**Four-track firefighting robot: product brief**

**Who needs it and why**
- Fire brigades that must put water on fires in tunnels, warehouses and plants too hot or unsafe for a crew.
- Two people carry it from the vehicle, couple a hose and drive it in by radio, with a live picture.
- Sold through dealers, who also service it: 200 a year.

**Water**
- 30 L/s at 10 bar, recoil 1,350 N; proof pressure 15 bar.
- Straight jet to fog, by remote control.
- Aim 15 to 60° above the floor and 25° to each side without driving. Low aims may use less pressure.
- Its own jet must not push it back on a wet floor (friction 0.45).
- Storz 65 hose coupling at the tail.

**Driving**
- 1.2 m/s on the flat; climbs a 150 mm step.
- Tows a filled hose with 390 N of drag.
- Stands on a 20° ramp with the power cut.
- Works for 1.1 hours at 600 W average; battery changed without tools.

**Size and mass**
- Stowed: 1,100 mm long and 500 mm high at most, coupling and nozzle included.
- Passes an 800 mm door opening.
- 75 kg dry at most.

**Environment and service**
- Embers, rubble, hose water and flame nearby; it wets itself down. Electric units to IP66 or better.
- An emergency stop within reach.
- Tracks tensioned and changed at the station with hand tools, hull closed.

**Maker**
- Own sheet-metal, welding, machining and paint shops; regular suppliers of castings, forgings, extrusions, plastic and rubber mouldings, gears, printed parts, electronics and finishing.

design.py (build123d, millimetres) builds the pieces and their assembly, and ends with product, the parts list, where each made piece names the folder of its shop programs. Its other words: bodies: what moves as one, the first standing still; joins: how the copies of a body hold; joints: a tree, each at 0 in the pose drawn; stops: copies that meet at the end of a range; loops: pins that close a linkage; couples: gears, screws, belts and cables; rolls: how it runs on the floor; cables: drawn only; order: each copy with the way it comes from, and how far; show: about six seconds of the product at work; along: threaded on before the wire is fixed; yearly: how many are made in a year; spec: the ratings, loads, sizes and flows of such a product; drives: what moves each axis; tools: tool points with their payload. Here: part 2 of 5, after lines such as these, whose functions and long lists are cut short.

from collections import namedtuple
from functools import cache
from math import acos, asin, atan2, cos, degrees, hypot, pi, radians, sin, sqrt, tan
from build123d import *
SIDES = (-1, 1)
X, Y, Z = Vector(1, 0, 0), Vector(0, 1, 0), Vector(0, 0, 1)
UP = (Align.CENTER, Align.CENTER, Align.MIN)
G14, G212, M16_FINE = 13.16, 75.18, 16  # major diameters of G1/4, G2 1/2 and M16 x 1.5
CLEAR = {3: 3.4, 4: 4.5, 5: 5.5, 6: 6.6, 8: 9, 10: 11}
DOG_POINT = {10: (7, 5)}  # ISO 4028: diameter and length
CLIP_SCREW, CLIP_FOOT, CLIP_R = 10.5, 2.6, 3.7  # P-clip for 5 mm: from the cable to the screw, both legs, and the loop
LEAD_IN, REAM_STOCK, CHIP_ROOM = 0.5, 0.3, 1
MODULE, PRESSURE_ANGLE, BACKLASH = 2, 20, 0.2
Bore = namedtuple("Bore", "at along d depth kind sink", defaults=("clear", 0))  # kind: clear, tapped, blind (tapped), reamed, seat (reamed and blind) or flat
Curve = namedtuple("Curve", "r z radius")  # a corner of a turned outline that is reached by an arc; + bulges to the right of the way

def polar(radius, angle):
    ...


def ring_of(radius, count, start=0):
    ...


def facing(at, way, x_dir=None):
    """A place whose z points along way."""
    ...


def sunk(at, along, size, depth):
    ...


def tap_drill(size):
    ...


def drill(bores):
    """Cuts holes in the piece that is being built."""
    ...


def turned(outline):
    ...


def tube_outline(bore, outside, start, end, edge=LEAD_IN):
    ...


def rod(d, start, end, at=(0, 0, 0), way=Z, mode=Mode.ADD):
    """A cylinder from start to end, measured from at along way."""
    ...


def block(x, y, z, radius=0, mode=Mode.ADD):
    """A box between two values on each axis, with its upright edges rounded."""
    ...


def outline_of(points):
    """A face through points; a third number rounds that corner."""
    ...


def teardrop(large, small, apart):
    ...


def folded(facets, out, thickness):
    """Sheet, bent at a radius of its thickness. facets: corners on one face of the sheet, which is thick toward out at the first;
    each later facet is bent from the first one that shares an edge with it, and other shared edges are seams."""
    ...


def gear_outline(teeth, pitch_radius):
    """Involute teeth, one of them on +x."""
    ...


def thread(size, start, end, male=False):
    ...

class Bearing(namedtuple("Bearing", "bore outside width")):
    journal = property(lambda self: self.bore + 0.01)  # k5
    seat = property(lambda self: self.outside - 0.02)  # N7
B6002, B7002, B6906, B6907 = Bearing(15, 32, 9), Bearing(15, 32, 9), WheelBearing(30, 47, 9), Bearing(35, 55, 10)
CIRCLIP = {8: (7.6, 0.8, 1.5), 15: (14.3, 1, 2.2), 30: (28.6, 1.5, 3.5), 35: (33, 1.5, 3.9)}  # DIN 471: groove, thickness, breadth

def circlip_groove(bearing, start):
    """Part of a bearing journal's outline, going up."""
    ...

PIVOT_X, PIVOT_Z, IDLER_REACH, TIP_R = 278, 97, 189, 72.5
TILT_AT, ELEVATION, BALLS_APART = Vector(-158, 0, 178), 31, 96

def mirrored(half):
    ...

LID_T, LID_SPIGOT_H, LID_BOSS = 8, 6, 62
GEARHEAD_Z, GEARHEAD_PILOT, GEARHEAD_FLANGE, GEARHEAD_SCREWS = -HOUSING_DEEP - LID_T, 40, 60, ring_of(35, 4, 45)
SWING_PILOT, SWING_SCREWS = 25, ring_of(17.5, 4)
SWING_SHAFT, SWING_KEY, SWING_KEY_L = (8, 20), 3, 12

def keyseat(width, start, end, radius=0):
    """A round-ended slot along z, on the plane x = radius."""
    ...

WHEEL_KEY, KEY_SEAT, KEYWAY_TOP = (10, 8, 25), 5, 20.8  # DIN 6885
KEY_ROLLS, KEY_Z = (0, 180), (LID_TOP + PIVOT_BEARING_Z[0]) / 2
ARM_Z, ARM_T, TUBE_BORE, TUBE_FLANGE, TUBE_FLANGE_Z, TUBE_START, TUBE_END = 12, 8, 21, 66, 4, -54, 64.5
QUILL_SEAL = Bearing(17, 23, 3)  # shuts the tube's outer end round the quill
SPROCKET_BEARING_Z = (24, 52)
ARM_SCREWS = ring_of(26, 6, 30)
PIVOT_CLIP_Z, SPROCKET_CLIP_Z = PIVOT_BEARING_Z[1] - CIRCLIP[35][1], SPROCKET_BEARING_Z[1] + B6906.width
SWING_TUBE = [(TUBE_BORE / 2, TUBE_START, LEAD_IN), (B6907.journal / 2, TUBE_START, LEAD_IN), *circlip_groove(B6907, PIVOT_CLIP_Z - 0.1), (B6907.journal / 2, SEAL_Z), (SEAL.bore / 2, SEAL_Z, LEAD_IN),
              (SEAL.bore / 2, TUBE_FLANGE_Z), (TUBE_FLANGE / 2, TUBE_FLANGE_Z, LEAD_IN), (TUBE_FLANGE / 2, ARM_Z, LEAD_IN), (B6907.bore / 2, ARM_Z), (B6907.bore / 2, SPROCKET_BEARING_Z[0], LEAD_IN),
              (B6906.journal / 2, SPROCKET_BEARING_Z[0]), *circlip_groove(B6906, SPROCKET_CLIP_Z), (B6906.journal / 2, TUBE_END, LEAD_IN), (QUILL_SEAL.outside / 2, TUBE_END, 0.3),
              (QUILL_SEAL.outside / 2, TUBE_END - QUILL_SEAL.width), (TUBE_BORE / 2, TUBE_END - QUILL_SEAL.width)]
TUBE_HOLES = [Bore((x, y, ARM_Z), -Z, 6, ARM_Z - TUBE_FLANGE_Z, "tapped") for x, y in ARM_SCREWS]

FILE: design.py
TUBE_KEYSEAT = (WHEEL_KEY[0], KEY_Z - WHEEL_KEY[2] / 2 - 0.1, KEY_Z + WHEEL_KEY[2] / 2 + 0.1, B6907.bore / 2 - KEY_SEAT)


@cache
def make_swing_tube():
    with BuildPart() as tube:
        add(turned(SWING_TUBE))
        drill(TUBE_HOLES)
        for roll in KEY_ROLLS:
            extrude(keyseat(*TUBE_KEYSEAT).rotate(Axis.Z, roll), amount=WHEEL_KEY[1], mode=Mode.SUBTRACT)
    return tube.part


DRIVE_SHAFT, DRIVE_KEY, DRIVE_KEY_L = (12, 28), 4, 16
WHEEL_Z, CAP_Z, CAP_T, FLANGE_Z = 21, 73, 6, 65  # the wheels' inner face, the hub cap and the drive flange
QUILL_D, QUILL_HEAD, QUILL_SQUARE, QUILL_START, QUILL_END = QUILL_SEAL.bore, 20, 13, GEARHEAD_Z + 3.5, CAP_Z - 0.5
QUILL = [(0, QUILL_START), (QUILL_HEAD / 2, QUILL_START, LEAD_IN), (QUILL_HEAD / 2, QUILL_START + 32), (QUILL_D / 2, QUILL_START + 36), (QUILL_D / 2, QUILL_END, 1), (0, QUILL_END)]
QUILL_SOCKET, QUILL_SLOT_END = Bore((0, 0, QUILL_START), Z, DRIVE_SHAFT[0], 26, "seat"), QUILL_START + 23


@cache
def make_quill():
    with BuildPart() as quill:
        add(turned(QUILL))
        with BuildSketch(Plane.XY.offset(FLANGE_Z - 1)):
            Circle(QUILL_D)
            Rectangle(QUILL_SQUARE - 0.06, QUILL_SQUARE - 0.06, mode=Mode.SUBTRACT)
        extrude(amount=CAP_Z, mode=Mode.SUBTRACT)
        drill([QUILL_SOCKET])
        extrude(keyseat(DRIVE_KEY, QUILL_START - DRIVE_KEY, QUILL_SLOT_END), amount=QUILL_HEAD, mode=Mode.SUBTRACT)
    return quill.part


# ---------------------------------------------------------------- track module: x points from the pivot to the idler
TRACK_R, TRACK_T, TRACK_Z, TRACK_W = PIVOT_Z, 7, 43, 64
ARM_L, ARM_DROOP = hypot(IDLER_REACH, TRACK_R - TIP_R), degrees(atan2(TRACK_R - TIP_R, IDLER_REACH))
SPROCKET_R, IDLER_R = TRACK_R - TRACK_T, TIP_R - TRACK_T
LUGS, LUG_R, LUG_W, SPROCKET_GAPS = 23, 7, 26, 15
# A track is built in three layers: the lugged inner ply, the cord over it, and the tread, which wraps the edges of both. They cure into one, with the cord shut in
CORD, CORD_T, CORD_W, PLY_W = 2, 1, 58, 60  # the cord's depth in the rubber and its section, and the width of the inner ply
GAP_R, GAP_FLOOR, GUIDE_Z, GUIDE_SEAT = LUG_R + 0.6, TRACK_Z - LUG_W / 2 - 1, TRACK_Z + LUG_W / 2 + 1, 82  # the lugs run between floor and guide
CAP_R, CAP_SCREWS = 86, ring_of(60, 3, 90)
COVER_Z, COVER_R, COVER_GAP = CAP_Z + CAP_T - ARM_T, (88, 64), 2.5
SPACERS, SPACER_D = [(78, 62), (115, -42)], 12
EDGE = 1  # chamfer of the caps and covers


def lug_places():
    """Evenly along the cord line, from the gap that lies a quarter turn and a little on from the top cap screw."""
    large, small, lean = SPROCKET_R + CORD, IDLER_R + CORD, degrees(acos((TRACK_R - TIP_R) / ARM_L))
    tip, straight = Vector(ARM_L, 0), IDLER_REACH
    runs = [radians(360 - 2 * lean) * large, straight, radians(2 * lean) * small, straight]
    first = radians(90 + 4 * 360 / SPROCKET_GAPS + ARM_DROOP - lean) * large
    for k in range(LUGS):
        s = (first + k * sum(runs) / LUGS) % sum(runs)
        if s < runs[0]:
            yield Vector(polar(SPROCKET_R, lean + degrees(s / large)))
        elif s < sum(runs[:2]):
            yield Vector(polar(SPROCKET_R, -lean)) + Vector(polar(s - runs[0], 90 - lean))
        elif s < sum(runs[:3]):
            yield tip + polar(IDLER_R, degrees((s - sum(runs[:2])) / small) - lean)
        else:
            yield tip + polar(IDLER_R, lean) + polar(s - sum(runs[:3]), 90 + lean)


def under_track(depth):
    """The outline that lies so far inside the track's inner face; a negative depth lies in the rubber."""
    return teardrop(SPROCKET_R - depth, IDLER_R - depth, ARM_L)


@cache
def make_track_cord():
    with BuildPart() as cord:
        with BuildSketch():
            add(under_track(-CORD - CORD_T / 2))
            add(under_track(-CORD + CORD_T / 2), mode=Mode.SUBTRACT)
        extrude(amount=CORD_W / 2, both=True)
    return cord.part


@cache
def make_track():
    back = under_track(-CORD + CORD_T / 2)
    with BuildPart() as track:
        with BuildSketch():
            add(back)
            add(under_track(0), mode=Mode.SUBTRACT)
        extrude(amount=PLY_W / 2, both=True)
        with BuildSketch():
            with Locations(*lug_places()):
                Circle(LUG_R)
            add(back, mode=Mode.INTERSECT)
        extrude(amount=LUG_W / 2, both=True)
    return track.part


@cache
def make_track_tread():
    with BuildPart() as tread:
        extrude(teardrop(TRACK_R, TIP_R, ARM_L), amount=TRACK_W / 2, both=True)
        for depth, width in ((0, TRACK_W), (CORD - CORD_T / 2, PLY_W), (CORD + CORD_T / 2, CORD_W)):
            extrude(under_track(-depth), amount=width / 2, both=True, mode=Mode.SUBTRACT)
    return tread.part


HUB_R, RIM_R, SPOKE_W, WINDOW_R, FLANGE_D, FLANGE_SCREWS = 28.5, 79, 6, 6.5, 74, ring_of(30, 3, 90)
SPROCKET = [(B6906.outside / 2 - 2.5, WHEEL_Z), (SPROCKET_R, WHEEL_Z, LEAD_IN), (SPROCKET_R, GUIDE_Z, LEAD_IN), (GUIDE_SEAT, GUIDE_Z), (GUIDE_SEAT, CAP_Z, LEAD_IN), (FLANGE_D / 2 + 0.5, CAP_Z), (FLANGE_D / 2 + 0.5, FLANGE_Z),
            (B6906.seat / 2, FLANGE_Z, LEAD_IN), (B6906.seat / 2, SPROCKET_BEARING_Z[0]), (B6906.outside / 2 - 2.5, SPROCKET_BEARING_Z[0])]
SPROCKET_HOLES = ([Bore((x, y, CAP_Z), -Z, d, deep, kind) for d, deep, kind in ((tap_drill(8), CAP_Z - WHEEL_Z, "clear"), (8, 16, "tapped")) for x, y in CAP_SCREWS]
                  + [Bore((x, y, FLANGE_Z), -Z, 5, 10, "blind") for x, y in FLANGE_SCREWS])


@cache
def sprocket_windows():
    with BuildSketch() as windows:
        Circle(RIM_R)
        Circle(HUB_R, mode=Mode.SUBTRACT)
        with PolarLocations(SPROCKET_R / 2, 3, 90):
            Rectangle(SPROCKET_R, SPOKE_W, mode=Mode.SUBTRACT)
        for places, radius in ((CAP_SCREWS, 8), (FLANGE_SCREWS, 6)):
            with Locations(*places):
                Circle(radius, mode=Mode.SUBTRACT)
    return Sketch([Face(f.outer_wire().offset_2d(-WINDOW_R).offset_2d(WINDOW_R)) for f in windows.faces()])


@cache
def make_sprocket():
    with BuildPart() as sprocket:
        add(turned(SPROCKET))
        extrude(sprocket_windows(), amount=CAP_Z, dir=Z, mode=Mode.SUBTRACT)
        with BuildSketch(Plane.XY.offset(GAP_FLOOR)):
            with PolarLocations(SPROCKET_R, SPROCKET_GAPS, 90):
                Circle(GAP_R)
        extrude(amount=CAP_Z, mode=Mode.SUBTRACT)
        drill(SPROCKET_HOLES)
    return sprocket.part


TRACK_GUIDE = [(GUIDE_SEAT + 0.1, GUIDE_Z, LEAD_IN), (SPROCKET_R - 0.5, GUIDE_Z, 1), (SPROCKET_R - 0.5, COVER_Z - 1, LEAD_IN), (CAP_R, COVER_Z - 1), (CAP_R, CAP_Z), (GUIDE_SEAT + 0.1, CAP_Z)]


@cache
def make_track_guide():  # shuts the lug gaps, so that steering can't push the track off
    return turned(TRACK_GUIDE)


DRIVE_FLANGE = [(0, FLANGE_Z), (B6906.outside / 2 - 3, FLANGE_Z), (B6906.outside / 2 - 3, SPROCKET_CLIP_Z), (B6906.seat / 2 - 0.05, SPROCKET_CLIP_Z, LEAD_IN), (B6906.seat / 2 - 0.05, FLANGE_Z),
                (FLANGE_D / 2, FLANGE_Z), (FLANGE_D / 2, QUILL_END, LEAD_IN), (0, QUILL_END)]
CAP_SEAL, CAP_GROOVE_R, CAP_GROOVE_Z = (23, 2.5), (11, 14.4), QUILL_END - 1.4  # the hub cap squeezes an O-ring round the square by a quarter
FLANGE_HOLES = [sunk((x, y, QUILL_END), -Z, 5, QUILL_END - FLANGE_Z) for x, y in FLANGE_SCREWS]


@cache
def make_drive_flange():
    with BuildPart() as flange:
        add(turned(DRIVE_FLANGE))
        Box(QUILL_SQUARE, QUILL_SQUARE, CAP_Z, align=UP, mode=Mode.SUBTRACT)
        with BuildSketch(Plane.XY.offset(CAP_GROOVE_Z)):
            Circle(CAP_GROOVE_R[1])
            Circle(CAP_GROOVE_R[0], mode=Mode.SUBTRACT)
        extrude(amount=CAP_T, mode=Mode.SUBTRACT)
        drill(FLANGE_HOLES)
    return flange.part


BEARING_SPACER = tube_outline(B6906.bore + 0.2, 35, 0, SPROCKET_BEARING_Z[1] - SPROCKET_BEARING_Z[0] - B6906.width, 0.3)


@cache
def make_bearing_spacer():
    return turned(BEARING_SPACER)


CAP_HOLES = [sunk((x, y, CAP_T), -Z, 8, CAP_T) for x, y in CAP_SCREWS]


@cache
def make_hub_cap():
    with BuildPart() as cap:
        rod(2 * CAP_R, 0, CAP_T)
        chamfer(cap.edges().sort_by(Axis.Z)[-1], EDGE)
        drill(CAP_HOLES)
    return cap.part


# The idler's axle slides in to take a track, and a snail cam drives it out again, with cover, spacers and slides. The arm is swung out past the hull for this:
# the cam's hexagon socket, its lock nut and the axle's clamp screw all lie open on the arm's inner face
SLACKEN, TENSION, SHORT_TRACK = 8, 6, 1.5  # how far the axle slides in and out, and how far the cover may follow it in
CAM_R, CAM_STEP, CAM_T, CAM_TIP = 17, 5, 4, 2
CAM_JOURNAL, CAM_STUD, CAM_RELIEF, CAM_END, CAM_KEY, CAM_KEY_DEEP = 10, 8, (-7.5, -5.5), -12.4, 4, 4
CAM_REACH, AXLE_FOOT_R = 30.5, 13  # from the cam's axis to the axle, and the foot that it bears on
CAM_THROW = CAM_STEP / sqrt(2)  # of the arcs' centres
CAM_ANGLE = degrees(acos((CAM_REACH**2 + CAM_THROW**2 - (CAM_R + AXLE_FOOT_R) ** 2) / (2 * CAM_REACH * CAM_THROW))) - 225
CAM = [(0, CAM_END), (CAM_STUD / 2, CAM_END, 0.8), (CAM_STUD / 2, CAM_RELIEF[0]), *[(CAM_STUD / 2 - 0.9, z) for z in CAM_RELIEF], (CAM_JOURNAL / 2 - 0.025, CAM_RELIEF[1], LEAD_IN), (CAM_JOURNAL / 2 - 0.025, 0),
       (CAM_R + 1.6 * CAM_STEP, 0), (CAM_R + 1.6 * CAM_STEP, CAM_T), (0, CAM_T)]
CAM_THREAD = thread(CAM_STUD, (0, 0, CAM_END), (0, 0, CAM_RELIEF[0]), True)
SLIDE_T, SLIDE_GAP, SPACER_PIN, SPACER_FLOAT = 8, 0.5, 8, 0.1
ARM_R = (47, 30)
ARM_PLAN = mirrored([(-ARM_R[0], 42, 40), (SPACERS[0][0] + 4, SPACERS[0][1] + 13, 20), (ARM_L + ARM_R[1], 22, 20)])
ARM_WINDOWS = [mirrored([(45, 36, 8), (SPACERS[0][0] + 4, 47, 8), (102, 30, 8)]), mirrored([(116, 28, 8), (ARM_L - CAM_REACH - 14, 23, 8)])]
ARM_SEAT = Bore((0, 0, ARM_T), -Z, B6907.bore + 0.05, ARM_T, "reamed", B6907.bore + 2 * LEAD_IN)
ARM_HOLES = [sunk((x, y, ARM_T), -Z, 6, ARM_T) for x, y in ARM_SCREWS]
CAM_HOLE = Bore((ARM_L - CAM_REACH, 0, ARM_T), -Z, CAM_JOURNAL, ARM_T, "reamed")
ARM_SLOTS = ([((ARM_L + (TENSION - SLACKEN) / 2, 0), TENSION + SLACKEN, CLEAR[8])]
             + [((x + (TENSION - SHORT_TRACK) / 2, s * y), TENSION + SHORT_TRACK, SPACER_PIN + 0.2) for x, y in SPACERS for s in SIDES])


@cache
def make_arm_plate():
    with BuildPart() as plate:
        with BuildSketch():
            add(outline_of(ARM_PLAN))
            for window in ARM_WINDOWS:
                add(outline_of(window), mode=Mode.SUBTRACT)
            for at, travel, width in ARM_SLOTS:
                with Locations(at):
                    SlotCenterToCenter(travel, width, mode=Mode.SUBTRACT)
        extrude(amount=ARM_T)
        drill([ARM_SEAT, CAM_HOLE, *ARM_HOLES])
    return plate.part


@cache
def cam_outline():
    with BuildSketch() as plan:
        with BuildLine():
            arcs = [CenterArc(polar(CAM_THROW, 225 + 90 * k), CAM_R + CAM_STEP * k, 90 + 90 * k, 90) for k in (-1, 0, 1)]
            Line(arcs[-1] @ 1, arcs[0] @ 0)
        make_face()
        fillet(plan.vertices().sort_by(Axis.Y)[0], CAM_TIP)
    return plan.sketch


def hexagon_socket(flats, mouth, depth):
    """Broached into the piece that is being built, over a pilot that leaves room for the chips; depth runs along z."""
    with BuildSketch(Plane.XY.offset(mouth)) as socket:
        RegularPolygon(flats / 2, 6, major_radius=False)
    extrude(socket.sketch, amount=depth, mode=Mode.SUBTRACT)
    drill([Bore((0, 0, mouth), Z * depth / abs(depth), flats, abs(depth) + CHIP_ROOM, "flat")])


@cache
def make_tension_cam():
    with BuildPart() as cam:
        add(turned(CAM))
        extrude(cam_outline(), amount=CAM_END, both=True, mode=Mode.INTERSECT)
        hexagon_socket(CAM_KEY, CAM_END, CAM_KEY_DEEP)
    return cam.part


@cache
def make_track_slide():  # one to each side of the lugs bears the track's straight runs
    with BuildPart() as slide:
        with BuildSketch() as plan:
            add(under_track(SLIDE_GAP))
            Circle(SPROCKET_R + SHORT_TRACK + SLIDE_GAP, mode=Mode.SUBTRACT)
            with Locations((ARM_L - SLACKEN / 2, 0)):
                SlotCenterToCenter(SLACKEN, 2 * (IDLER_R + SHORT_TRACK), mode=Mode.SUBTRACT)
            fillet(plan.vertices(), 3)
            with Locations(*SPACERS):
                Circle(SPACER_PIN / 2 + 0.1, mode=Mode.SUBTRACT)
        extrude(amount=SLIDE_T)
    return slide.part


def cover_holes(hand):
    return [sunk((ARM_L, 0, ARM_T), -Z, 10, ARM_T)] + [sunk((x, hand * y, ARM_T), -Z, 5, ARM_T) for x, y in SPACERS]


COVER_REBATE = TRACK_Z + TRACK_W / 2 + 0.5 - COVER_Z  # only a pad round its screws reaches into the track


def cover_pad(hand):
    (x0, y0), (x1, y1) = SPACERS
    return outline_of([(x, hand * y, r) for x, y, r in ((x0 - 11, y0 + 13, 6), (x1 - 4, y1 - 11, 8), (ARM_L + 16, -9, 10), (ARM_L + 16, 12, 10))])


@cache
def cover_plan():
    with BuildSketch() as plan:
        add(teardrop(*COVER_R, ARM_L))
        Circle(CAP_R + COVER_GAP + 0.5, mode=Mode.SUBTRACT)
        fillet(plan.vertices().sort_by(Axis.X)[:2], 3)
    return plan.sketch


@cache
def make_arm_cover(hand):
    with BuildPart() as cover:
        extrude(cover_plan(), amount=ARM_T, dir=Z)
        chamfer(cover.faces().sort_by(Axis.Z)[-1].edges(), EDGE)
        with BuildSketch():
            Circle(2 * ARM_L)
            add(cover_pad(hand), mode=Mode.SUBTRACT)
        extrude(amount=COVER_REBATE, mode=Mode.SUBTRACT)
        drill(cover_holes(hand))
    return cover.part


SPAN = COVER_Z - ARM_Z - ARM_T  # between the arm plate and its cover
IDLER_W, IDLER_BEARING_Z = SPAN - 2, (6, 29)  # from the idler's inner face
IDLER_GROOVE = [TRACK_Z - WHEEL_Z + s * (LUG_W / 2 + 0.5) for s in SIDES]
IDLER_SEAT = B6002.outside - 0.025  # N7, for a bearing with C3 play: the aluminium still grips the ring at 85 C
IDLER_RECESS, IDLER_HUB_Z = 62, (IDLER_BEARING_Z[0], IDLER_BEARING_Z[1] + B6002.width)  # the cam turns in the inner recess
IDLER_HUB_R, IDLER_RIM, IDLER_SPOKES, IDLER_SPOKE_W = 20, 2.5, 5, 4
IDLER = [(IDLER_SEAT / 2, IDLER_HUB_Z[0], LEAD_IN), (IDLER_RECESS, IDLER_HUB_Z[0]), (IDLER_RECESS, 0), (IDLER_R, 0, LEAD_IN), (IDLER_R, IDLER_GROOVE[0]), *[(IDLER_R - GAP_R, z) for z in IDLER_GROOVE],
         (IDLER_R, IDLER_GROOVE[1]), (IDLER_R, IDLER_W, LEAD_IN), (IDLER_RECESS, IDLER_W), (IDLER_RECESS, IDLER_HUB_Z[1]), (IDLER_SEAT / 2, IDLER_HUB_Z[1], LEAD_IN), (IDLER_SEAT / 2, IDLER_BEARING_Z[1]),
         (B6002.outside / 2 - 2, IDLER_BEARING_Z[1]), (B6002.outside / 2 - 2, IDLER_BEARING_Z[0] + B6002.width), (IDLER_SEAT / 2, IDLER_BEARING_Z[0] + B6002.width)]
AXLE_SHOULDER = 19
IDLER_SPACER = tube_outline(B6002.bore + 0.2, AXLE_SHOULDER, 0, IDLER_BEARING_Z[1] - IDLER_BEARING_Z[0] - B6002.width, 0.3)
AXLE = [(0, 0), (AXLE_FOOT_R, 0, 0.3), (AXLE_FOOT_R, CAM_T, 0.3), (AXLE_SHOULDER / 2, CAM_T), (AXLE_SHOULDER / 2, IDLER_BEARING_Z[0] + 1), (B6002.journal / 2, IDLER_BEARING_Z[0] + 1),
        *circlip_groove(B6002, IDLER_BEARING_Z[1] + 1 + B6002.width), (B6002.journal / 2, SPAN, LEAD_IN), (0, SPAN)]
AXLE_HOLES = [Bore((0, 0, 0), Z, 8, 14, "blind"), Bore((0, 0, SPAN), -Z, 10, 14.5, "blind")]
SPACER_START = -ARM_T - SPACER_FLOAT  # its screw bottoms on it, and leaves it free to slide in the arm plate
SPACER = [(0, SPACER_START), (SPACER_PIN / 2, SPACER_START, 0.3), (SPACER_PIN / 2, SLIDE_T), (SPACER_D / 2, SLIDE_T), (SPACER_D / 2, SPAN - SLIDE_T), (SPACER_PIN / 2, SPAN - SLIDE_T), (SPACER_PIN / 2, SPAN, 0.3), (0, SPAN)]
SPACER_HOLES = [Bore((0, 0, z), way, 5, 11, "blind") for z, way in ((SPACER_START, Z), (SPAN, -Z))]


def turned_and_drilled(outline, holes):
    with BuildPart() as piece:
        add(turned(outline))
        drill(holes)
    return piece.part


@cache
def idler_windows():
    with BuildSketch() as windows:
        Circle(IDLER_R - GAP_R - IDLER_RIM)
        Circle(IDLER_HUB_R, mode=Mode.SUBTRACT)
        with PolarLocations(IDLER_R / 2, IDLER_SPOKES):
            Rectangle(IDLER_R, IDLER_SPOKE_W, mode=Mode.SUBTRACT)
        fillet(windows.vertices(), WINDOW_R)
    return windows.sketch


@cache
def make_idler():
    with BuildPart() as idler:
        add(turned(IDLER))
        extrude(idler_windows(), amount=IDLER_W, dir=Z, mode=Mode.SUBTRACT)
    return idler.part


@cache
def make_idler_spacer():  # takes the pressing force from one inner ring to the other
    return turned(IDLER_SPACER)


@cache
def make_idler_axle():
    return turned_and_drilled(AXLE, AXLE_HOLES)


@cache
def make_arm_spacer():
    return turned_and_drilled(SPACER, SPACER_HOLES)


# bought drives: the origin is the middle of the mounting face, the shaft points to -z and the lead leaves toward +x
DRIVE_LEAD, SWING_LEAD, ENCODER_L = (38, 63), (27, 112), 18  # where the leads leave: x and z


@cache
def make_drive_motor():
    """Planetary gearhead, brushless motor, brake and Hall cover, one behind the other."""
    with BuildPart() as case:
        add(turned([(DRIVE_SHAFT[0] / 2 + 0.05, -3), (GEARHEAD_PILOT / 2 - 0.02, -3, LEAD_IN), (GEARHEAD_PILOT / 2 - 0.02, 0), (28, 0), (28, 60), (30, 60, 1), (30, 119, 1),
                    (28, 119), (28, 121), (30, 121), (30, 147, 1), (23, 147), (23, 160, 3), (0, 160), (0, 20), (DRIVE_SHAFT[0] / 2 + 0.05, 20)]))
        with BuildSketch():
            RectangleRounded(GEARHEAD_FLANGE, GEARHEAD_FLANGE, 4)
            Circle(DRIVE_SHAFT[0], mode=Mode.SUBTRACT)
        extrude(amount=LID_T)
        rod(15, 20, DRIVE_LEAD[0], (0, 0, DRIVE_LEAD[1]), X)
        drill([Bore((x, y, 0), Z, CLEAR[5], LID_T) for x, y in GEARHEAD_SCREWS])
    return case.part


@cache
def make_keyed_shaft(shaft, key, key_length):
    d, length = shaft
    with BuildPart() as output:
        add(turned(tube_outline(0, d - 0.02, -length, 19.9)))
        extrude(keyseat(key - 0.02, 2 - length, 2 - length + key_length), amount=d / 2 + 0.4 * key)
    return output.part


SWING_MOTOR_HOLES = [Bore((x, y, 0), Z, 4, 8, "tapped") for x, y in SWING_SCREWS]


@cache
def make_swing_motor():
    with BuildPart() as case:
        add(turned([(SWING_SHAFT[0] / 2 + 0.05, -2), (SWING_PILOT / 2 - 0.02, -2, LEAD_IN), (SWING_PILOT / 2 - 0.02, 0), (21, 0), (21, 46), (20, 46), (20, 48), (21, 48), (21, 122, 2),
                    (0, 122), (0, 20), (SWING_SHAFT[0] / 2 + 0.05, 20)]))
        rod(10, 15, SWING_LEAD[0], (0, 0, SWING_LEAD[1]), X)
        drill(SWING_MOTOR_HOLES)
    return case.part


@cache
def make_swing_encoder():
    with BuildPart() as case:
        add(turned([(0, -3.5), (SWING_PILOT / 2 - 0.02, -3.5, LEAD_IN), (SWING_PILOT / 2 - 0.02, 0), (21, 0), (21, ENCODER_L, 2), (0, ENCODER_L)]))
        rod(8, 15, SWING_LEAD[0], (0, 0, ENCODER_L - 5), X)
        drill(SWING_MOTOR_HOLES)
    return case.part


@cache
def make_shaft_seal(seal):
    """Open toward -z."""
    inner, outer = seal.bore / 2, seal.outside / 2
    lip, case, back = (share * (outer - inner) for share in (1 / 3, 1 / 4, 1 / 3))
    return turned([(inner, lip / 2), (inner + lip, lip / 2), (inner + lip, seal.width - back), (outer - case, seal.width - back), (outer - case, 0), (outer, 0), (outer, seal.width), (inner, seal.width)])


# ---------------------------------------------------------------- monitor: z runs with the water, x is its upper side
BALL_R, WATERWAY, NECK_R, BALL_MOUTH = 48, 55, 33, 38
SOCKET_R, SOCKET_LIP, SOCKET_FACE, SOCKET_END, THROAT_R = BALL_R + 0.3, -16, 36, 62, 31
SOCKET_OUTSIDE, SOCKET_ARC, BEAD_R, BEAD_Z, BEAD_W = (54, 55), 80, 58.5, 8, 2
BOSS_D, BOSS_CAP, BOSS_TOP = 31, 36, 68
BALL_SEAL, BALL_SEAL_Z, SEAL_GROOVE_R = (92, 3.5), 12.6, 49.15
# A socket's spigot plugs into the union or the barrel. An O-ring seals it, and three dog-point screws set its roll and hold 7 kN at 15 bar
SPIGOT_R, SPIGOT_STEP, SPIGOT_NOSE_R, SPIGOT_PLAY = 40, 51, 38, 0.03
SPIGOT_SEAL, SPIGOT_SEAL_Z, SPIGOT_GROOVE_R = (71, 3), 56, 35.6
LOCK_Z, LOCK_ROLLS, LOCK_SCREW, LOCK_PLAY = 44, (105, 225, 345), (10, 20), 0.5  # each dog has this play in its seat, and is tightened on to the seat's floor
COLLAR_R = SOCKET_OUTSIDE[1]
BUSH, BUSH_FLOOR, THRUST_WASHER = Bearing(14, 16, 10), 36, Bearing(8, 13.9, 1)  # each pin holds 5 kN at 15 bar, and its tip bears the side load on a washer


def on_socket(z):
    return sqrt(SOCKET_R**2 - z**2)


def rolled(angle, r, across, z):
    return Vector(r, across, z).rotate(Axis.Z, angle)


def radial(roll, r, z, *sizes):
    return Bore(rolled(roll, r, 0, z), rolled(roll, -1, 0, 0), *sizes)


def spigot_seat(bore):
    """Part of a turned outline: from the waterway, of that radius, out to the face that the socket meets."""
    return [(bore, SOCKET_END + 0.5, LEAD_IN), (SPIGOT_NOSE_R, SOCKET_END + 0.5), (SPIGOT_NOSE_R, SPIGOT_STEP + 2.5), (SPIGOT_R - 0.5, SPIGOT_STEP + 0.5), (SPIGOT_R, SPIGOT_STEP + 0.5), (SPIGOT_R, SOCKET_FACE, LEAD_IN)]


SEAL_GROOVE, SPIGOT_GROOVE = (BALL_SEAL_Z - 2.2, BALL_SEAL_Z + 2.2), (SPIGOT_SEAL_Z - 2, SPIGOT_SEAL_Z + 2)
SOCKET_SKIN = [Curve(BEAD_R, BEAD_Z - BEAD_W / 2, SOCKET_ARC), Curve(BEAD_R, BEAD_Z + BEAD_W / 2, 0.6 * BEAD_W), Curve(SOCKET_OUTSIDE[1], SOCKET_FACE, SOCKET_ARC)]
SPIGOT = [(r - SPIGOT_PLAY, *rest) for r, *rest in ((SPIGOT_R, SOCKET_FACE), (SPIGOT_R, SPIGOT_STEP, LEAD_IN), (SPIGOT_NOSE_R, SPIGOT_STEP), (SPIGOT_NOSE_R, SPIGOT_GROOVE[0]))]
SPIGOT += [*[(SPIGOT_GROOVE_R, z) for z in SPIGOT_GROOVE], (SPIGOT_NOSE_R - SPIGOT_PLAY, SPIGOT_GROOVE[1]), (SPIGOT_NOSE_R - SPIGOT_PLAY, SOCKET_END, 1)]
SOCKET = [(SOCKET_R, SOCKET_LIP, 1), (SOCKET_OUTSIDE[0], SOCKET_LIP), *SOCKET_SKIN, *SPIGOT, (THROAT_R, SOCKET_END), (THROAT_R, on_socket(THROAT_R)), Curve(on_socket(SEAL_GROOVE[1]), SEAL_GROOVE[1], -SOCKET_R),
          (SEAL_GROOVE_R, SEAL_GROOVE[1]), (SEAL_GROOVE_R, SEAL_GROOVE[0]), (on_socket(SEAL_GROOVE[0]), SEAL_GROOVE[0]), Curve(SOCKET_R, 0, -SOCKET_R)]
SOCKET_BOSS = [(0, SOCKET_R + 2), (BOSS_D / 2, SOCKET_R + 2), (BOSS_D / 2, BOSS_TOP - 8), (BOSS_CAP / 2, BOSS_TOP - 5), (BOSS_CAP / 2, BOSS_TOP - 2), Curve(BOSS_CAP / 2 - 2, BOSS_TOP, 2), (0, BOSS_TOP)]
SOCKET_HOLES = [Bore((s * BOSS_TOP, 0, 0), -s * X, M16_FINE, 10.5, "blind") for s in SIDES]
PIN_PILOT = Bore((BOSS_TOP, 0, 0), -X, BUSH.bore, BOSS_TOP + SOCKET_R + 8, "reamed")  # through both walls in line: it locates the pins, and their threads only hold them
LOCK_SEATS = [radial(roll, SPIGOT_R, LOCK_Z, DOG_POINT[LOCK_SCREW[0]][0] + LOCK_PLAY, SPIGOT_R - COLLAR_R + LOCK_SCREW[1], "flat") for roll in LOCK_ROLLS]
LOCK_HOLES = [radial(roll, COLLAR_R, LOCK_Z, LOCK_SCREW[0], COLLAR_R - SPIGOT_R + 1, "tapped") for roll in LOCK_ROLLS]


def socket_bosses():
    with Locations(*[facing((0, 0, 0), s * X) for s in SIDES]):
        add(turned(SOCKET_BOSS))


@cache
def make_socket():
    with BuildPart() as socket:
        add(turned(SOCKET))
        socket_bosses()
        split(bisect_by=Plane.XY.offset(SOCKET_LIP))  # facing the lip leaves a flat on each boss's cap
        drill([*SOCKET_HOLES, PIN_PILOT, *LOCK_SEATS])
    return socket.part


YOKE_Z, YOKE_SEAT_R, NECK_FILLET = (39, 53), 40, 2
YOKE_MID = sum(YOKE_Z) / 2


def knuckle_half(mirror_z):
    """From the mouth of a ball to its neck; mirror_z lays it out for the tilt ball or the pan ball."""
    rise = (NECK_R + NECK_FILLET) / (BALL_R + NECK_FILLET)
    blend = sqrt((BALL_R + NECK_FILLET) ** 2 - (NECK_R + NECK_FILLET) ** 2)
    return [(r, mirror_z(z)) for r, z in ((sqrt(BALL_R**2 - BALL_MOUTH**2), -BALL_MOUTH), (BALL_R * rise, blend * BALL_R / (BALL_R + NECK_FILLET)), (NECK_R, blend))]


TILT_BALL, PAN_BALL = knuckle_half(lambda z: z), knuckle_half(lambda z: BALLS_APART - z)
KNUCKLE = [(WATERWAY / 2, -BALL_MOUTH), TILT_BALL[0], Curve(*TILT_BALL[1], BALL_R), Curve(*TILT_BALL[2], -NECK_FILLET), (NECK_R, YOKE_Z[0] - NECK_FILLET), Curve(NECK_R + NECK_FILLET, YOKE_Z[0], -NECK_FILLET),
           (YOKE_SEAT_R, YOKE_Z[0]), (YOKE_SEAT_R, YOKE_Z[1]), (NECK_R + NECK_FILLET, YOKE_Z[1]), Curve(NECK_R, YOKE_Z[1] + NECK_FILLET, -NECK_FILLET), PAN_BALL[2], Curve(*PAN_BALL[1], -NECK_FILLET),
           Curve(*PAN_BALL[0], BALL_R), (WATERWAY / 2, BALLS_APART + BALL_MOUTH)]
YOKE_DOWEL = (6, 16)
KNUCKLE_HOLES = ([Bore(Z * z + way * s * BALL_R, -s * way, BUSH.outside, BALL_R - BUSH_FLOOR, "flat") for z, way in ((0, Y), (BALLS_APART, X)) for s in SIDES]
                 + [Bore((s * YOKE_SEAT_R, 0, YOKE_MID), -s * X, YOKE_DOWEL[0], YOKE_DOWEL[1] / 2, "seat") for s in SIDES])


@cache
def make_knuckle():
    return turned_and_drilled(KNUCKLE, KNUCKLE_HOLES)


# Every pin seats on the faced top of its boss, so that only machined lengths set a ball's end float: 0.1 to 0.5 between both pins, less than the ball's room in its socket
PIN_RELIEF, PIN_FLOAT, TAP_LEAD = 2, 0.15, 2.3
PIN_FLANGE, PIN_FLANGE_H, PIN_FLATS, PIN_TOP = 26, 2, 13, 8
PIN_HUB, PIN_HUB_H, PIN_KEY = 20, 5, 10  # the head of the lower pan pin centres the sector and stays below its face; a screw in it clamps sector and strap
SECTOR_T, STRAP_T = 6, 3
PIN_TIP, PIN_SHOULDER, PIN_JOURNAL = BUSH_FLOOR + THRUST_WASHER.width + PIN_FLOAT - BOSS_TOP, TAP_LEAD - 1 - SOCKET_HOLES[0].depth, BUSH.bore - 0.03
PIN_SHANK = [(0, PIN_TIP), (PIN_JOURNAL / 2, PIN_TIP, LEAD_IN), (PIN_JOURNAL / 2, PIN_SHOULDER), (M16_FINE / 2, PIN_SHOULDER + 1), (M16_FINE / 2, -PIN_RELIEF), (M16_FINE / 2 - 1.1, -PIN_RELIEF), (M16_FINE / 2 - 1.1, 0)]
PIVOT_PIN = [*PIN_SHANK, (PIN_FLANGE / 2, 0), (PIN_FLANGE / 2, PIN_FLANGE_H, LEAD_IN), (0.6 * PIN_FLATS, PIN_FLANGE_H), (0.6 * PIN_FLATS, PIN_TOP, 1), (0, PIN_TOP)]
LONG_PIN = [*PIN_SHANK, (PIN_HUB / 2 - 0.02, 0), (PIN_HUB / 2 - 0.02, PIN_HUB_H, LEAD_IN), (0, PIN_HUB_H)]
PIN_THREAD = thread(M16_FINE, (0, 0, PIN_SHOULDER), (0, 0, -PIN_RELIEF), True)
LONG_PIN_HOLES = [Bore((0, 0, 0), -Z, 8, 13, "blind")]


@cache
def make_pivot_pin():
    with BuildPart() as pin:
        add(turned(PIVOT_PIN))
        with BuildSketch(Plane.XY.offset(PIN_FLANGE_H)):
            Circle(PIN_FLANGE)
            RegularPolygon(PIN_FLATS / 2, 6, major_radius=False, mode=Mode.SUBTRACT)
        extrude(amount=PIN_TOP, mode=Mode.SUBTRACT)
    return pin.part


@cache
def make_long_pivot_pin():
    with BuildPart() as pin:
        add(turned(LONG_PIN))
        hexagon_socket(PIN_KEY, PIN_HUB_H, CHIP_ROOM - PIN_HUB_H)
        drill(LONG_PIN_HOLES)
    return pin.part


YOKE_HALF, YOKE_SPLIT, YOKE_SHOULDER, YOKE_BOLT_Y, RISER_Y, RISER_TOP, YOKE_FOOT = 56, 0.5, 28, 48, 10, 76, -62
EAR_BOLTS, EAR_T, EAR_R, CLEVIS, CLEVIS_PIN = (57, 69), 8, 10, (90, 62), (8, 40)  # the clevis pin: above and ahead of the tilt axis
YOKE_PLAN = mirrored([(RISER_TOP, RISER_Y), (47, RISER_Y, 3.5), (42, 27, 20), (YOKE_SHOULDER, 41, 3.5), (YOKE_SHOULDER, YOKE_HALF, 2), (YOKE_SPLIT, YOKE_HALF)])
YOKE_HOLES = [Bore((YOKE_SHOULDER, s * YOKE_BOLT_Y, YOKE_MID), -X, CLEAR[6], YOKE_SHOULDER) for s in SIDES] + [Bore((x, RISER_Y, YOKE_MID), -Y, CLEAR[5], 2 * RISER_Y) for x in EAR_BOLTS]
PAN_PLATE_SCREW_Y = (-20, 36)
YOKE_CAP_PLAN = [(-YOKE_SPLIT, YOKE_HALF), (-YOKE_SPLIT, -YOKE_HALF), (-24, -YOKE_HALF, 5), (YOKE_FOOT, -30, 3), (YOKE_FOOT, 46, 3), (-24, YOKE_HALF, 5)]
YOKE_CAP_HOLES = [Bore((-YOKE_SPLIT, s * YOKE_BOLT_Y, YOKE_MID), -X, 6, 14, "blind") for s in SIDES] + [Bore((YOKE_FOOT, y, YOKE_MID), X, 6, 12.5, "blind") for y in PAN_PLATE_SCREW_Y]
YOKE_CAP_SEAT, YOKE_SEAT = (Bore((s * (YOKE_SEAT_R - 0.5), 0, YOKE_MID), s * X, YOKE_DOWEL[0], YOKE_DOWEL[1] / 2 + 1, "seat") for s in SIDES)  # the dowels are shut in


def yoke_half(plan, holes):
    with BuildPart() as half:
        with BuildSketch(Plane.XY.offset(YOKE_Z[0])):
            add(outline_of(plan))
            Circle(YOKE_SEAT_R, mode=Mode.SUBTRACT)
        extrude(amount=YOKE_Z[1] - YOKE_Z[0])
        drill(holes)
    return half.part


@cache
def make_yoke():
    return yoke_half(YOKE_PLAN, [*YOKE_HOLES, YOKE_SEAT])


@cache
def make_yoke_cap():
    return yoke_half(YOKE_CAP_PLAN, [*YOKE_CAP_HOLES, YOKE_CAP_SEAT])


YOKE_EAR_HOLES = [Bore((CLEVIS[1], CLEVIS[0], 0), Z, CLEVIS_PIN[0], EAR_T, "reamed")] + [Bore((YOKE_MID, x, 0), Z, CLEAR[5], EAR_T) for x in EAR_BOLTS]
ANCHOR, POST_X, POST, POST_TOP = Vector(67, 0, 358), 83, (50, 2 * RISER_Y, 3), 318  # the rear pin of the tilt actuator
POST_CLIP = Vector(ANCHOR.X + 9, RISER_Y + EAR_T, POST_TOP - 11)  # holds the actuator's cable
POST_EAR_HOLES = [Bore((0, 0, 0), Z, CLEVIS_PIN[0], EAR_T, "reamed"), Bore((POST_CLIP.X + CLIP_SCREW - ANCHOR.X, POST_CLIP.Z - ANCHOR.Z, 0), Z, 4, EAR_T, "tapped")]
FORK_W = 2 * (RISER_Y + EAR_T)

CLEVIS_CLIP_Z = -FORK_W - 0.5 - CIRCLIP[CLEVIS_PIN[0]][1]


@cache
def make_clevis_pin():
    r, floor, low, high = CLEVIS_PIN[0] / 2 - 0.02, CIRCLIP[CLEVIS_PIN[0]][0] / 2, CLEVIS_CLIP_Z, CLEVIS_CLIP_Z + 0.9
    return turned([(0, -CLEVIS_PIN[1]), (r, -CLEVIS_PIN[1], 0.8), (r, low), (floor, low), (floor, high), (r, high), (r, 0), (6, 0), (6, 2, LEAD_IN), (2.5, 2), (2.5, 0), (0, 0)])


def ear(eye, foot, holes):
    """A plate that rises from the corners foot to a round end about eye."""
    way = [degrees(atan2(y - eye[1], x - eye[0])) + s * degrees(acos(EAR_R / hypot(x - eye[0], y - eye[1]))) for (x, y), s in ((foot[0], -1), (foot[-1], 1))]
    ends = [Vector(eye) + polar(EAR_R, a) for a in way]
    with BuildPart() as plate:
        with BuildSketch():
            with BuildLine():
                Polyline(ends[0], *foot, ends[1])
                ThreePointArc(ends[1], Vector(eye) + (0, EAR_R), ends[0])
            make_face()
        extrude(amount=EAR_T, dir=Z)
        drill(holes)
    return plate.part


@cache
def make_yoke_ear():
    """Flat: x runs with the water, y up."""
    return ear(CLEVIS[::-1], [(YOKE_MID - 8, EAR_BOLTS[1] + 4), (YOKE_MID - 8, EAR_BOLTS[0] - 7), (YOKE_MID + 10, EAR_BOLTS[0] - 7)], YOKE_EAR_HOLES)


@cache
def make_post_ear():
    low = POST_TOP - ANCHOR.Z
    return ear((0, 0), [(-3, low), (-3, low - 22), (34, low - 22), (34, low)], POST_EAR_HOLES)


SECTOR_TEETH, PINION_TEETH, PINION_ANGLE, SECTOR_SPAN = 83, 17, 63, 9  # the span: teeth to each side
SECTOR_R, PINION_R = MODULE * SECTOR_TEETH / 2, MODULE * PINION_TEETH / 2
PINION_AT = (polar(SECTOR_R + PINION_R, PINION_ANGLE)[1], BALLS_APART - polar(SECTOR_R + PINION_R, PINION_ANGLE)[0])  # y and z
PAN_RANGE, PAN_STOP_R, PAN_STOP = 30, 62, (6, 12)  # the ends of the sector's window meet a pin in the motor plate
PAN_STOP_AT = polar(SECTOR_R + PINION_R - PAN_STOP_R, 90 + PINION_ANGLE)  # from the pinion's axis
STRAP_W, STRAP_SCREW_Z, STRAP_KNEES, STRAP_ENDS, PAD_R = 28, (25, 66), (38, 50), (-15, 74), 62
SECTOR_TAIL = polar(STRAP_SCREW_Z[0], 180 + PINION_ANGLE)
SECTOR_HOLES = [Bore((0, 0, 0), Z, PIN_HUB, SECTOR_T, "reamed"), Bore((*SECTOR_TAIL, 0), Z, 5, SECTOR_T, "tapped")]


@cache
def sector_blank():
    half = (SECTOR_SPAN + 0.5) * 360 / SECTOR_TEETH
    with BuildSketch() as window:
        add(outline_of([(0, 0), *mirrored([polar(2 * SECTOR_R, PAN_RANGE)])]))
        Circle(PAN_STOP_R + 1, mode=Mode.INTERSECT)
        Circle(36, mode=Mode.SUBTRACT)
        offset(amount=PAN_STOP[0] / 2)
    with BuildSketch() as plan:
        add(outline_of(mirrored([polar(2 * SECTOR_R, half), polar(SECTOR_R - 8, half), (-24, 2)])))
        Circle(SECTOR_R + MODULE, mode=Mode.INTERSECT)
        add(teardrop(26, 8, STRAP_SCREW_Z[0]).rotate(Axis.Z, 180 + PINION_ANGLE))
        add(window.sketch, mode=Mode.SUBTRACT)
    return plan.sketch


@cache
def make_pan_sector():
    with BuildPart() as sector:
        extrude(sector_blank() & gear_outline(SECTOR_TEETH, SECTOR_R), amount=SECTOR_T, dir=Z)
        drill(SECTOR_HOLES)
    return sector.part


PINION_W, PINION_L, PINION_HUB, PAN_SHAFT, PAN_KEY, PAN_KEY_L, PAN_KEYWAY_TOP = 8, 17, 22, (10, 23), 3, 14, 6.4  # a key to DIN 6885
PINION = [(PAN_SHAFT[0] / 2, 0, 0.3), (PINION_R + MODULE, 0), (PINION_R + MODULE, PINION_W), (PINION_HUB / 2, PINION_W), (PINION_HUB / 2, PINION_L, LEAD_IN), (PAN_SHAFT[0] / 2, PINION_L)]
PINION_HOLES = [Bore((PINION_HUB / 2, 0, (PINION_W + PINION_L) / 2), -X, 4, PINION_HUB / 2 - 2, "tapped")]


@cache
def make_pan_pinion():
    with BuildPart() as pinion:
        extrude(gear_outline(PINION_TEETH, PINION_R), amount=PINION_W, dir=Z)
        rod(PINION_HUB, PINION_W, PINION_L)
        add(turned(PINION), mode=Mode.INTERSECT)
        block((0, PAN_KEYWAY_TOP), (-PAN_KEY / 2, PAN_KEY / 2), (0, PINION_L), mode=Mode.SUBTRACT)
        drill(PINION_HOLES)
    return pinion.part


PAN_PLATE_T, PAN_MOTOR_SCREWS, PAN_GEARBOX = 5, [(x, s * 17) for x in (-14, 38) for s in SIDES], ((-22, 48), (-23, 23), (0, 38))
PLATE_CLIP = (30, -30)  # holds the pattern actuator's cable
PAN_PLATE_HOLES = ([sunk((y - PINION_AT[0], YOKE_MID - PINION_AT[1], 0), Z, 6, PAN_PLATE_T) for y in PAN_PLATE_SCREW_Y] + [sunk((x, y, 0), Z, 4, PAN_PLATE_T) for x, y in PAN_MOTOR_SCREWS]
                   + [Bore((*at, 0), Z, d, PAN_PLATE_T, "reamed") for at, d in (((0, 0), 14), (PAN_STOP_AT, PAN_STOP[0]))] + [Bore((PLATE_CLIP[0], PLATE_CLIP[1] - CLIP_SCREW, 0), Z, 4, PAN_PLATE_T, "tapped")])


@cache
def make_pan_motor_plate():
    """About the pinion's axis: x across the robot, y with the water."""
    far, (near, end), tab = PAN_PLATE_SCREW_Y[0] - PINION_AT[0] - 14, PAN_GEARBOX[0], PLATE_CLIP[1] - CLIP_SCREW - 7
    with BuildPart() as plate:
        extrude(outline_of([(far, -19, 6), (near, -27), (6, -27), (PLATE_CLIP[0] - 9, tab, 6), (end, tab, 6), (end, 27, 6), (PAN_STOP_AT[0] - 6, 27), (far, 10, 6)]), amount=PAN_PLATE_T)
        drill(PAN_PLATE_HOLES)
    return plate.part


PAN_MOTOR_HOLES = [Bore((x, y, 0), Z, 4, 8, "tapped") for x, y in PAN_MOTOR_SCREWS]
PAN_LEAD = (102, -26, 20)


@cache
def make_pan_motor():
    with BuildPart() as case:
        block(*PAN_GEARBOX, 4)
        rod(13.96, -2, 0)
        rod(38, PAN_GEARBOX[0][1], PAN_LEAD[0] + 8, (0, 0, PAN_LEAD[2]), X)
        rod(9, 0, -PAN_LEAD[1], (PAN_LEAD[0], 0, PAN_LEAD[2]), -Y)
        drill([Bore((0, 0, -2), Z, PAN_SHAFT[0] + 0.1, 22), *PAN_MOTOR_HOLES])
    return case.part


@cache
def make_pan_strap():
    low = -BOSS_TOP - SECTOR_T
    run = [(low, STRAP_ENDS[0]), (low, STRAP_KNEES[0]), (-PAD_R, STRAP_KNEES[1]), (-PAD_R, STRAP_ENDS[1])]
    with BuildPart() as strap:
        add(folded([mirrored([(a[0], STRAP_W / 2, a[1]), (b[0], STRAP_W / 2, b[1])]) for a, b in zip(run, run[1:])], -X, STRAP_T))
        drill([Bore((low, 0, 0), -X, CLEAR[8], STRAP_T), Bore((low, 0, STRAP_SCREW_Z[0]), -X, CLEAR[5], STRAP_T), Bore((-PAD_R, 0, STRAP_SCREW_Z[1]), -X, CLEAR[6], STRAP_T)])
    return strap.part


# the nozzle, measured from the pan axis; rolls turn from its upper side toward the robot's right
COLLAR_END, COLLAR_GROOVE, LUG_END, COLLAR_LUG, COLLAR_SCREW_Z = 100, (93, 95), 90, (61, 10), 82
RIB_ROLL, LUG_ROLL, DOG_ROLL, ACTUATOR_ROLL = -35, -140, -105, 18
BARREL_R, BARREL_STEP, GUIDE_R, BARREL_END, BARREL_BORE, SPIDER_Z = 48, 185, 42, 286, 33, (215, 240)
SLEEVE_R, SLEEVE_START, RIM_Z, MOUTH_R, MOUTH_Z, PATTERN_RANGE = 54, 160, (274, 287), 67, 307, (-8, 17)
NOZZLE_SEAL, NOZZLE_SEAL_Z, NOZZLE_GROOVE_R = (79, 3), 264, 39.5  # greased, and squeezed by 15 per cent
DOG_Z, DOG_D, DOG_FLOOR, DOG_COLLAR, DOG_NECK, DOG_HEAD = 226, 6, 39, (18, 5), (12, 8), (15, 16)
FOG_TEETH, FOG_NOTCH, FOG_DEEP = 16, 3, 3
BAFFLE_R, BAFFLE_Z, STEM_END = 37.5, (283.5, 298, 302), 319


@cache
def collar_plan():
    with BuildSketch() as plan:
        Circle(COLLAR_R)
        Rectangle(2 * COLLAR_LUG[0], COLLAR_LUG[1], rotation=RIB_ROLL)
        Rectangle(PAD_R, 14, align=(Align.MAX, Align.CENTER))
    return Face(plan.face().outer_wire().offset_2d(WINDOW_R).offset_2d(-WINDOW_R))


BRACKET_SEAT, BRACKET_Z, BRACKET_W, BRACKET_TOP, BRACKET_SINK = 45, (104, 144), 14, 64, 5
BRACKET_SCREW_Z, FOOT_SCREW_Z, FOOT_R = (110, 138), (118, 130), 57
RIB_HEAD, COLLAR_HEAD_D, WAFER_H = 18, 14, 3
BARREL = [*spigot_seat(BARREL_BORE + 0.2), (PAD_R + 1, SOCKET_FACE), (PAD_R + 1, LUG_END), (COLLAR_R, LUG_END), (COLLAR_R, COLLAR_GROOVE[0]), *[(COLLAR_R - 1, z) for z in COLLAR_GROOVE], (COLLAR_R, COLLAR_GROOVE[1]),
          (COLLAR_R, COLLAR_END, 1.5), (BARREL_R, COLLAR_END), (BARREL_R, BARREL_STEP, 1), (GUIDE_R, BARREL_STEP), (GUIDE_R, NOZZLE_SEAL_Z - 2), *[(NOZZLE_GROOVE_R, NOZZLE_SEAL_Z + 2 * s) for s in SIDES],
          (GUIDE_R, NOZZLE_SEAL_Z + 2), (GUIDE_R, BARREL_END, 1), (BAFFLE_R + 0.5, BARREL_END), (THROAT_R, BARREL_END - 7), (THROAT_R, SPIDER_Z[1]), (BARREL_BORE, SPIDER_Z[1]), (BARREL_BORE, SPIDER_Z[0]),
          (BARREL_BORE + 0.2, SPIDER_Z[0] - 2)]
BARREL_HOLES = [Bore(rolled(ACTUATOR_ROLL, BRACKET_SEAT, -BRACKET_W / 2, z), rolled(ACTUATOR_ROLL, -1, 0, 0), 5, 7.5, "blind") for z in BRACKET_SCREW_Z]
PAD_HOLES = [Bore((-PAD_R, 0, STRAP_SCREW_Z[1]), X, 6, 11, "blind")]
COLLAR_HOLES = [radial(RIB_ROLL, COLLAR_LUG[0], COLLAR_SCREW_Z, COLLAR_HEAD_D + 1, WAFER_H, "flat"), radial(RIB_ROLL, COLLAR_LUG[0] - WAFER_H, COLLAR_SCREW_Z, 4, 9.5, "blind")]
DOG_SLOT = (DOG_D + 0.1, DOG_Z + PATTERN_RANGE[0] - DOG_D / 2 - 0.05, DOG_Z + PATTERN_RANGE[1] + DOG_D / 2 + 0.05, DOG_FLOOR)


@cache
def make_barrel():
    with BuildPart() as barrel:
        add(turned(BARREL))
        with BuildSketch():
            Circle(2 * COLLAR_R)
            add(collar_plan(), mode=Mode.SUBTRACT)
        extrude(amount=LUG_END, mode=Mode.SUBTRACT)
        with BuildSketch(Plane.XY.offset(BARREL_END)):
            with PolarLocations(GUIDE_R, FOG_TEETH):
                Circle(FOG_NOTCH)
        extrude(amount=-FOG_DEEP, mode=Mode.SUBTRACT)
        extrude(keyseat(*DOG_SLOT).rotate(Axis.Z, DOG_ROLL), amount=DOG_D, mode=Mode.SUBTRACT)
        with Locations(Location(rolled(ACTUATOR_ROLL, BRACKET_SEAT, 0, BRACKET_Z[0] - 0.2), ACTUATOR_ROLL)):
            Box(BARREL_R, 2 * BARREL_R, BRACKET_Z[1] - BRACKET_Z[0] + 0.4, align=(Align.MIN, Align.CENTER, Align.MIN), mode=Mode.SUBTRACT)
        drill(BARREL_HOLES + PAD_HOLES + COLLAR_HOLES + LOCK_HOLES)
    return barrel.part


FIN_T, FIN_SEAT, FIN_Z, FIN_END, FIN_CREST, FIN_GAP = 8, 52.5, (165, 268), 302, 71.5, 0.5  # rib and lug lie in slots, and run on over the rim
RIB_SCREW_Z, RIB_NOTCH, RIB_TOP = 228, 56, 63  # the head of its screw stands in a notch, as a round boss
LUG_Z, LUG_TIP, LUG_EYE, LUG_FOOT = (213, 236, 250), 86, (227, 76), 58
LUG_SCREW_Z = 206
ROD_R, ROD_PIN_Z, ROD_D, ROD_EYE, ROD_TIP, SPOT, POST_SEAT = 80, 267, 16, 8, 16, 53, (12, 10)
RELIEF_R, RELIEF_END = GUIDE_R + 1, 234  # the seal passes the screws' holes untouched as the sleeve goes on
SLEEVE = [(BARREL_R + 0.05, SLEEVE_START, LEAD_IN), (SLEEVE_R, SLEEVE_START, LEAD_IN), (SLEEVE_R, RIM_Z[0]), (MOUTH_R, RIM_Z[1]), (MOUTH_R, MOUTH_Z, 1), (MOUTH_R - 3, MOUTH_Z), (52.5, MOUTH_Z - 5),
          (GUIDE_R + 0.05, MOUTH_Z - 17), (GUIDE_R + 0.05, RELIEF_END + 3), (RELIEF_R, RELIEF_END), (RELIEF_R, BARREL_STEP + 11, 1), (BARREL_R + 0.05, BARREL_STEP + 11)]
FIN_SLOT_W = FIN_T + 0.5  # it takes plate that is rolled 0.35 over size
FIN_ROLLS, FIN_SLOT = (RIB_ROLL, LUG_ROLL), (FIN_SLOT_W, FIN_Z[0] - FIN_SLOT_W / 2, FIN_Z[1] + FIN_SLOT_W / 2, FIN_SEAT)
SLEEVE_HOLES = [*[radial(roll, FIN_SEAT, z, 4, FIN_SEAT - GUIDE_R, "tapped") for roll, z in zip(FIN_ROLLS, (RIB_SCREW_Z, LUG_SCREW_Z))],
                radial(DOG_ROLL, SLEEVE_R, DOG_Z, DOG_COLLAR[0] + 1, SLEEVE_R - SPOT, "flat"), radial(DOG_ROLL, SPOT, DOG_Z, 10, SPOT - GUIDE_R + 1, "tapped"),
                radial(ACTUATOR_ROLL, SLEEVE_R, ROD_PIN_Z, *POST_SEAT, "flat")]


@cache
def make_sleeve():
    with BuildPart() as sleeve:
        add(turned(SLEEVE))
        for roll in FIN_ROLLS:
            extrude(keyseat(*FIN_SLOT).rotate(Axis.Z, roll), amount=FIN_T, mode=Mode.SUBTRACT)
        drill(SLEEVE_HOLES)
    return sleeve.part


RIB_HOLES = [Bore((RIB_SCREW_Z, RIB_NOTCH, FIN_T / 2), -Y, CLEAR[4], RIB_NOTCH - FIN_SEAT)]
LUG_HOLES = [Bore((LUG_SCREW_Z, LUG_FOOT, FIN_T / 2), -Y, CLEAR[4], LUG_FOOT - FIN_SEAT), Bore((*LUG_EYE, 0), Z, 8, FIN_T)]
FIN_UNDERSIDE = [(FIN_Z[0], FIN_SEAT), (FIN_Z[1], FIN_SEAT), (FIN_Z[1], SLEEVE_R + FIN_GAP), (RIM_Z[0] - FIN_GAP, SLEEVE_R + FIN_GAP), (RIM_Z[1] - FIN_GAP, MOUTH_R + FIN_GAP), (FIN_END, MOUTH_R + FIN_GAP)]


@cache
def make_sleeve_rib():
    """Flat: x runs along the nozzle, y outward."""
    ahead, behind = (RIB_SCREW_Z + s * (RIB_HEAD + FIN_GAP) / 2 for s in (1, -1))
    with BuildPart() as rib:
        extrude(outline_of([*FIN_UNDERSIDE, (FIN_END, FIN_CREST - 2), (RIM_Z[1] + 3, FIN_CREST), (FIN_Z[1] - 4, FIN_CREST - 1, 60), (ahead, RIB_TOP), (ahead, RIB_NOTCH), (behind, RIB_NOTCH),
                            (behind, RIB_TOP), (FIN_Z[0], RIB_TOP)]), amount=FIN_T)
        drill(RIB_HOLES)
    return rib.part


@cache
def make_sleeve_lug():
    with BuildPart() as lug:
        extrude(outline_of([*FIN_UNDERSIDE, (FIN_END, FIN_CREST), (RIM_Z[1] - 3, FIN_CREST), (RIM_Z[0] - 3, LUG_FOOT), (LUG_Z[2], LUG_FOOT), (LUG_Z[1], LUG_TIP, 2), (LUG_Z[0], LUG_TIP, 2),
                            (LUG_Z[0], LUG_FOOT), (FIN_Z[0], LUG_FOOT)]), amount=FIN_T)
        drill(LUG_HOLES)
    return lug.part


POST_SHOULDER, POST_TIP = ROD_R - ROD_D / 2 - SLEEVE_R - 0.2, ROD_R + 5 - SLEEVE_R  # the rod, over the shoulder, shuts the post in
ROD_POST = [(0, -POST_SEAT[1]), (POST_SEAT[0] / 2 + 0.02, -POST_SEAT[1], LEAD_IN), (POST_SEAT[0] / 2 + 0.02, POST_SHOULDER, LEAD_IN), (ROD_EYE / 2 - 0.04, POST_SHOULDER), (ROD_EYE / 2 - 0.04, POST_TIP, LEAD_IN), (0, POST_TIP)]
BRACKET_HOLES = ([Bore((BRACKET_TOP, -BRACKET_W / 2, z), -X, d, deep, kind) for z in BRACKET_SCREW_Z for d, deep, kind in ((9.5, BRACKET_SINK, "flat"), (CLEAR[5], BRACKET_TOP - BRACKET_SEAT, "clear"))]
                 + [Bore((FOOT_R, -BRACKET_W, z), Y, CLEAR[4], BRACKET_W) for z in FOOT_SCREW_Z])


@cache
def make_rod_post():
    return turned(ROD_POST)


@cache
def make_actuator_bracket():
    with BuildPart() as bracket:
        block((BRACKET_SEAT, BRACKET_TOP), (-BRACKET_W, 0), BRACKET_Z)
        drill(BRACKET_HOLES)
    return bracket.part


SPIDER = tube_outline(0, 2 * BARREL_BORE + 0.09, *SPIDER_Z)
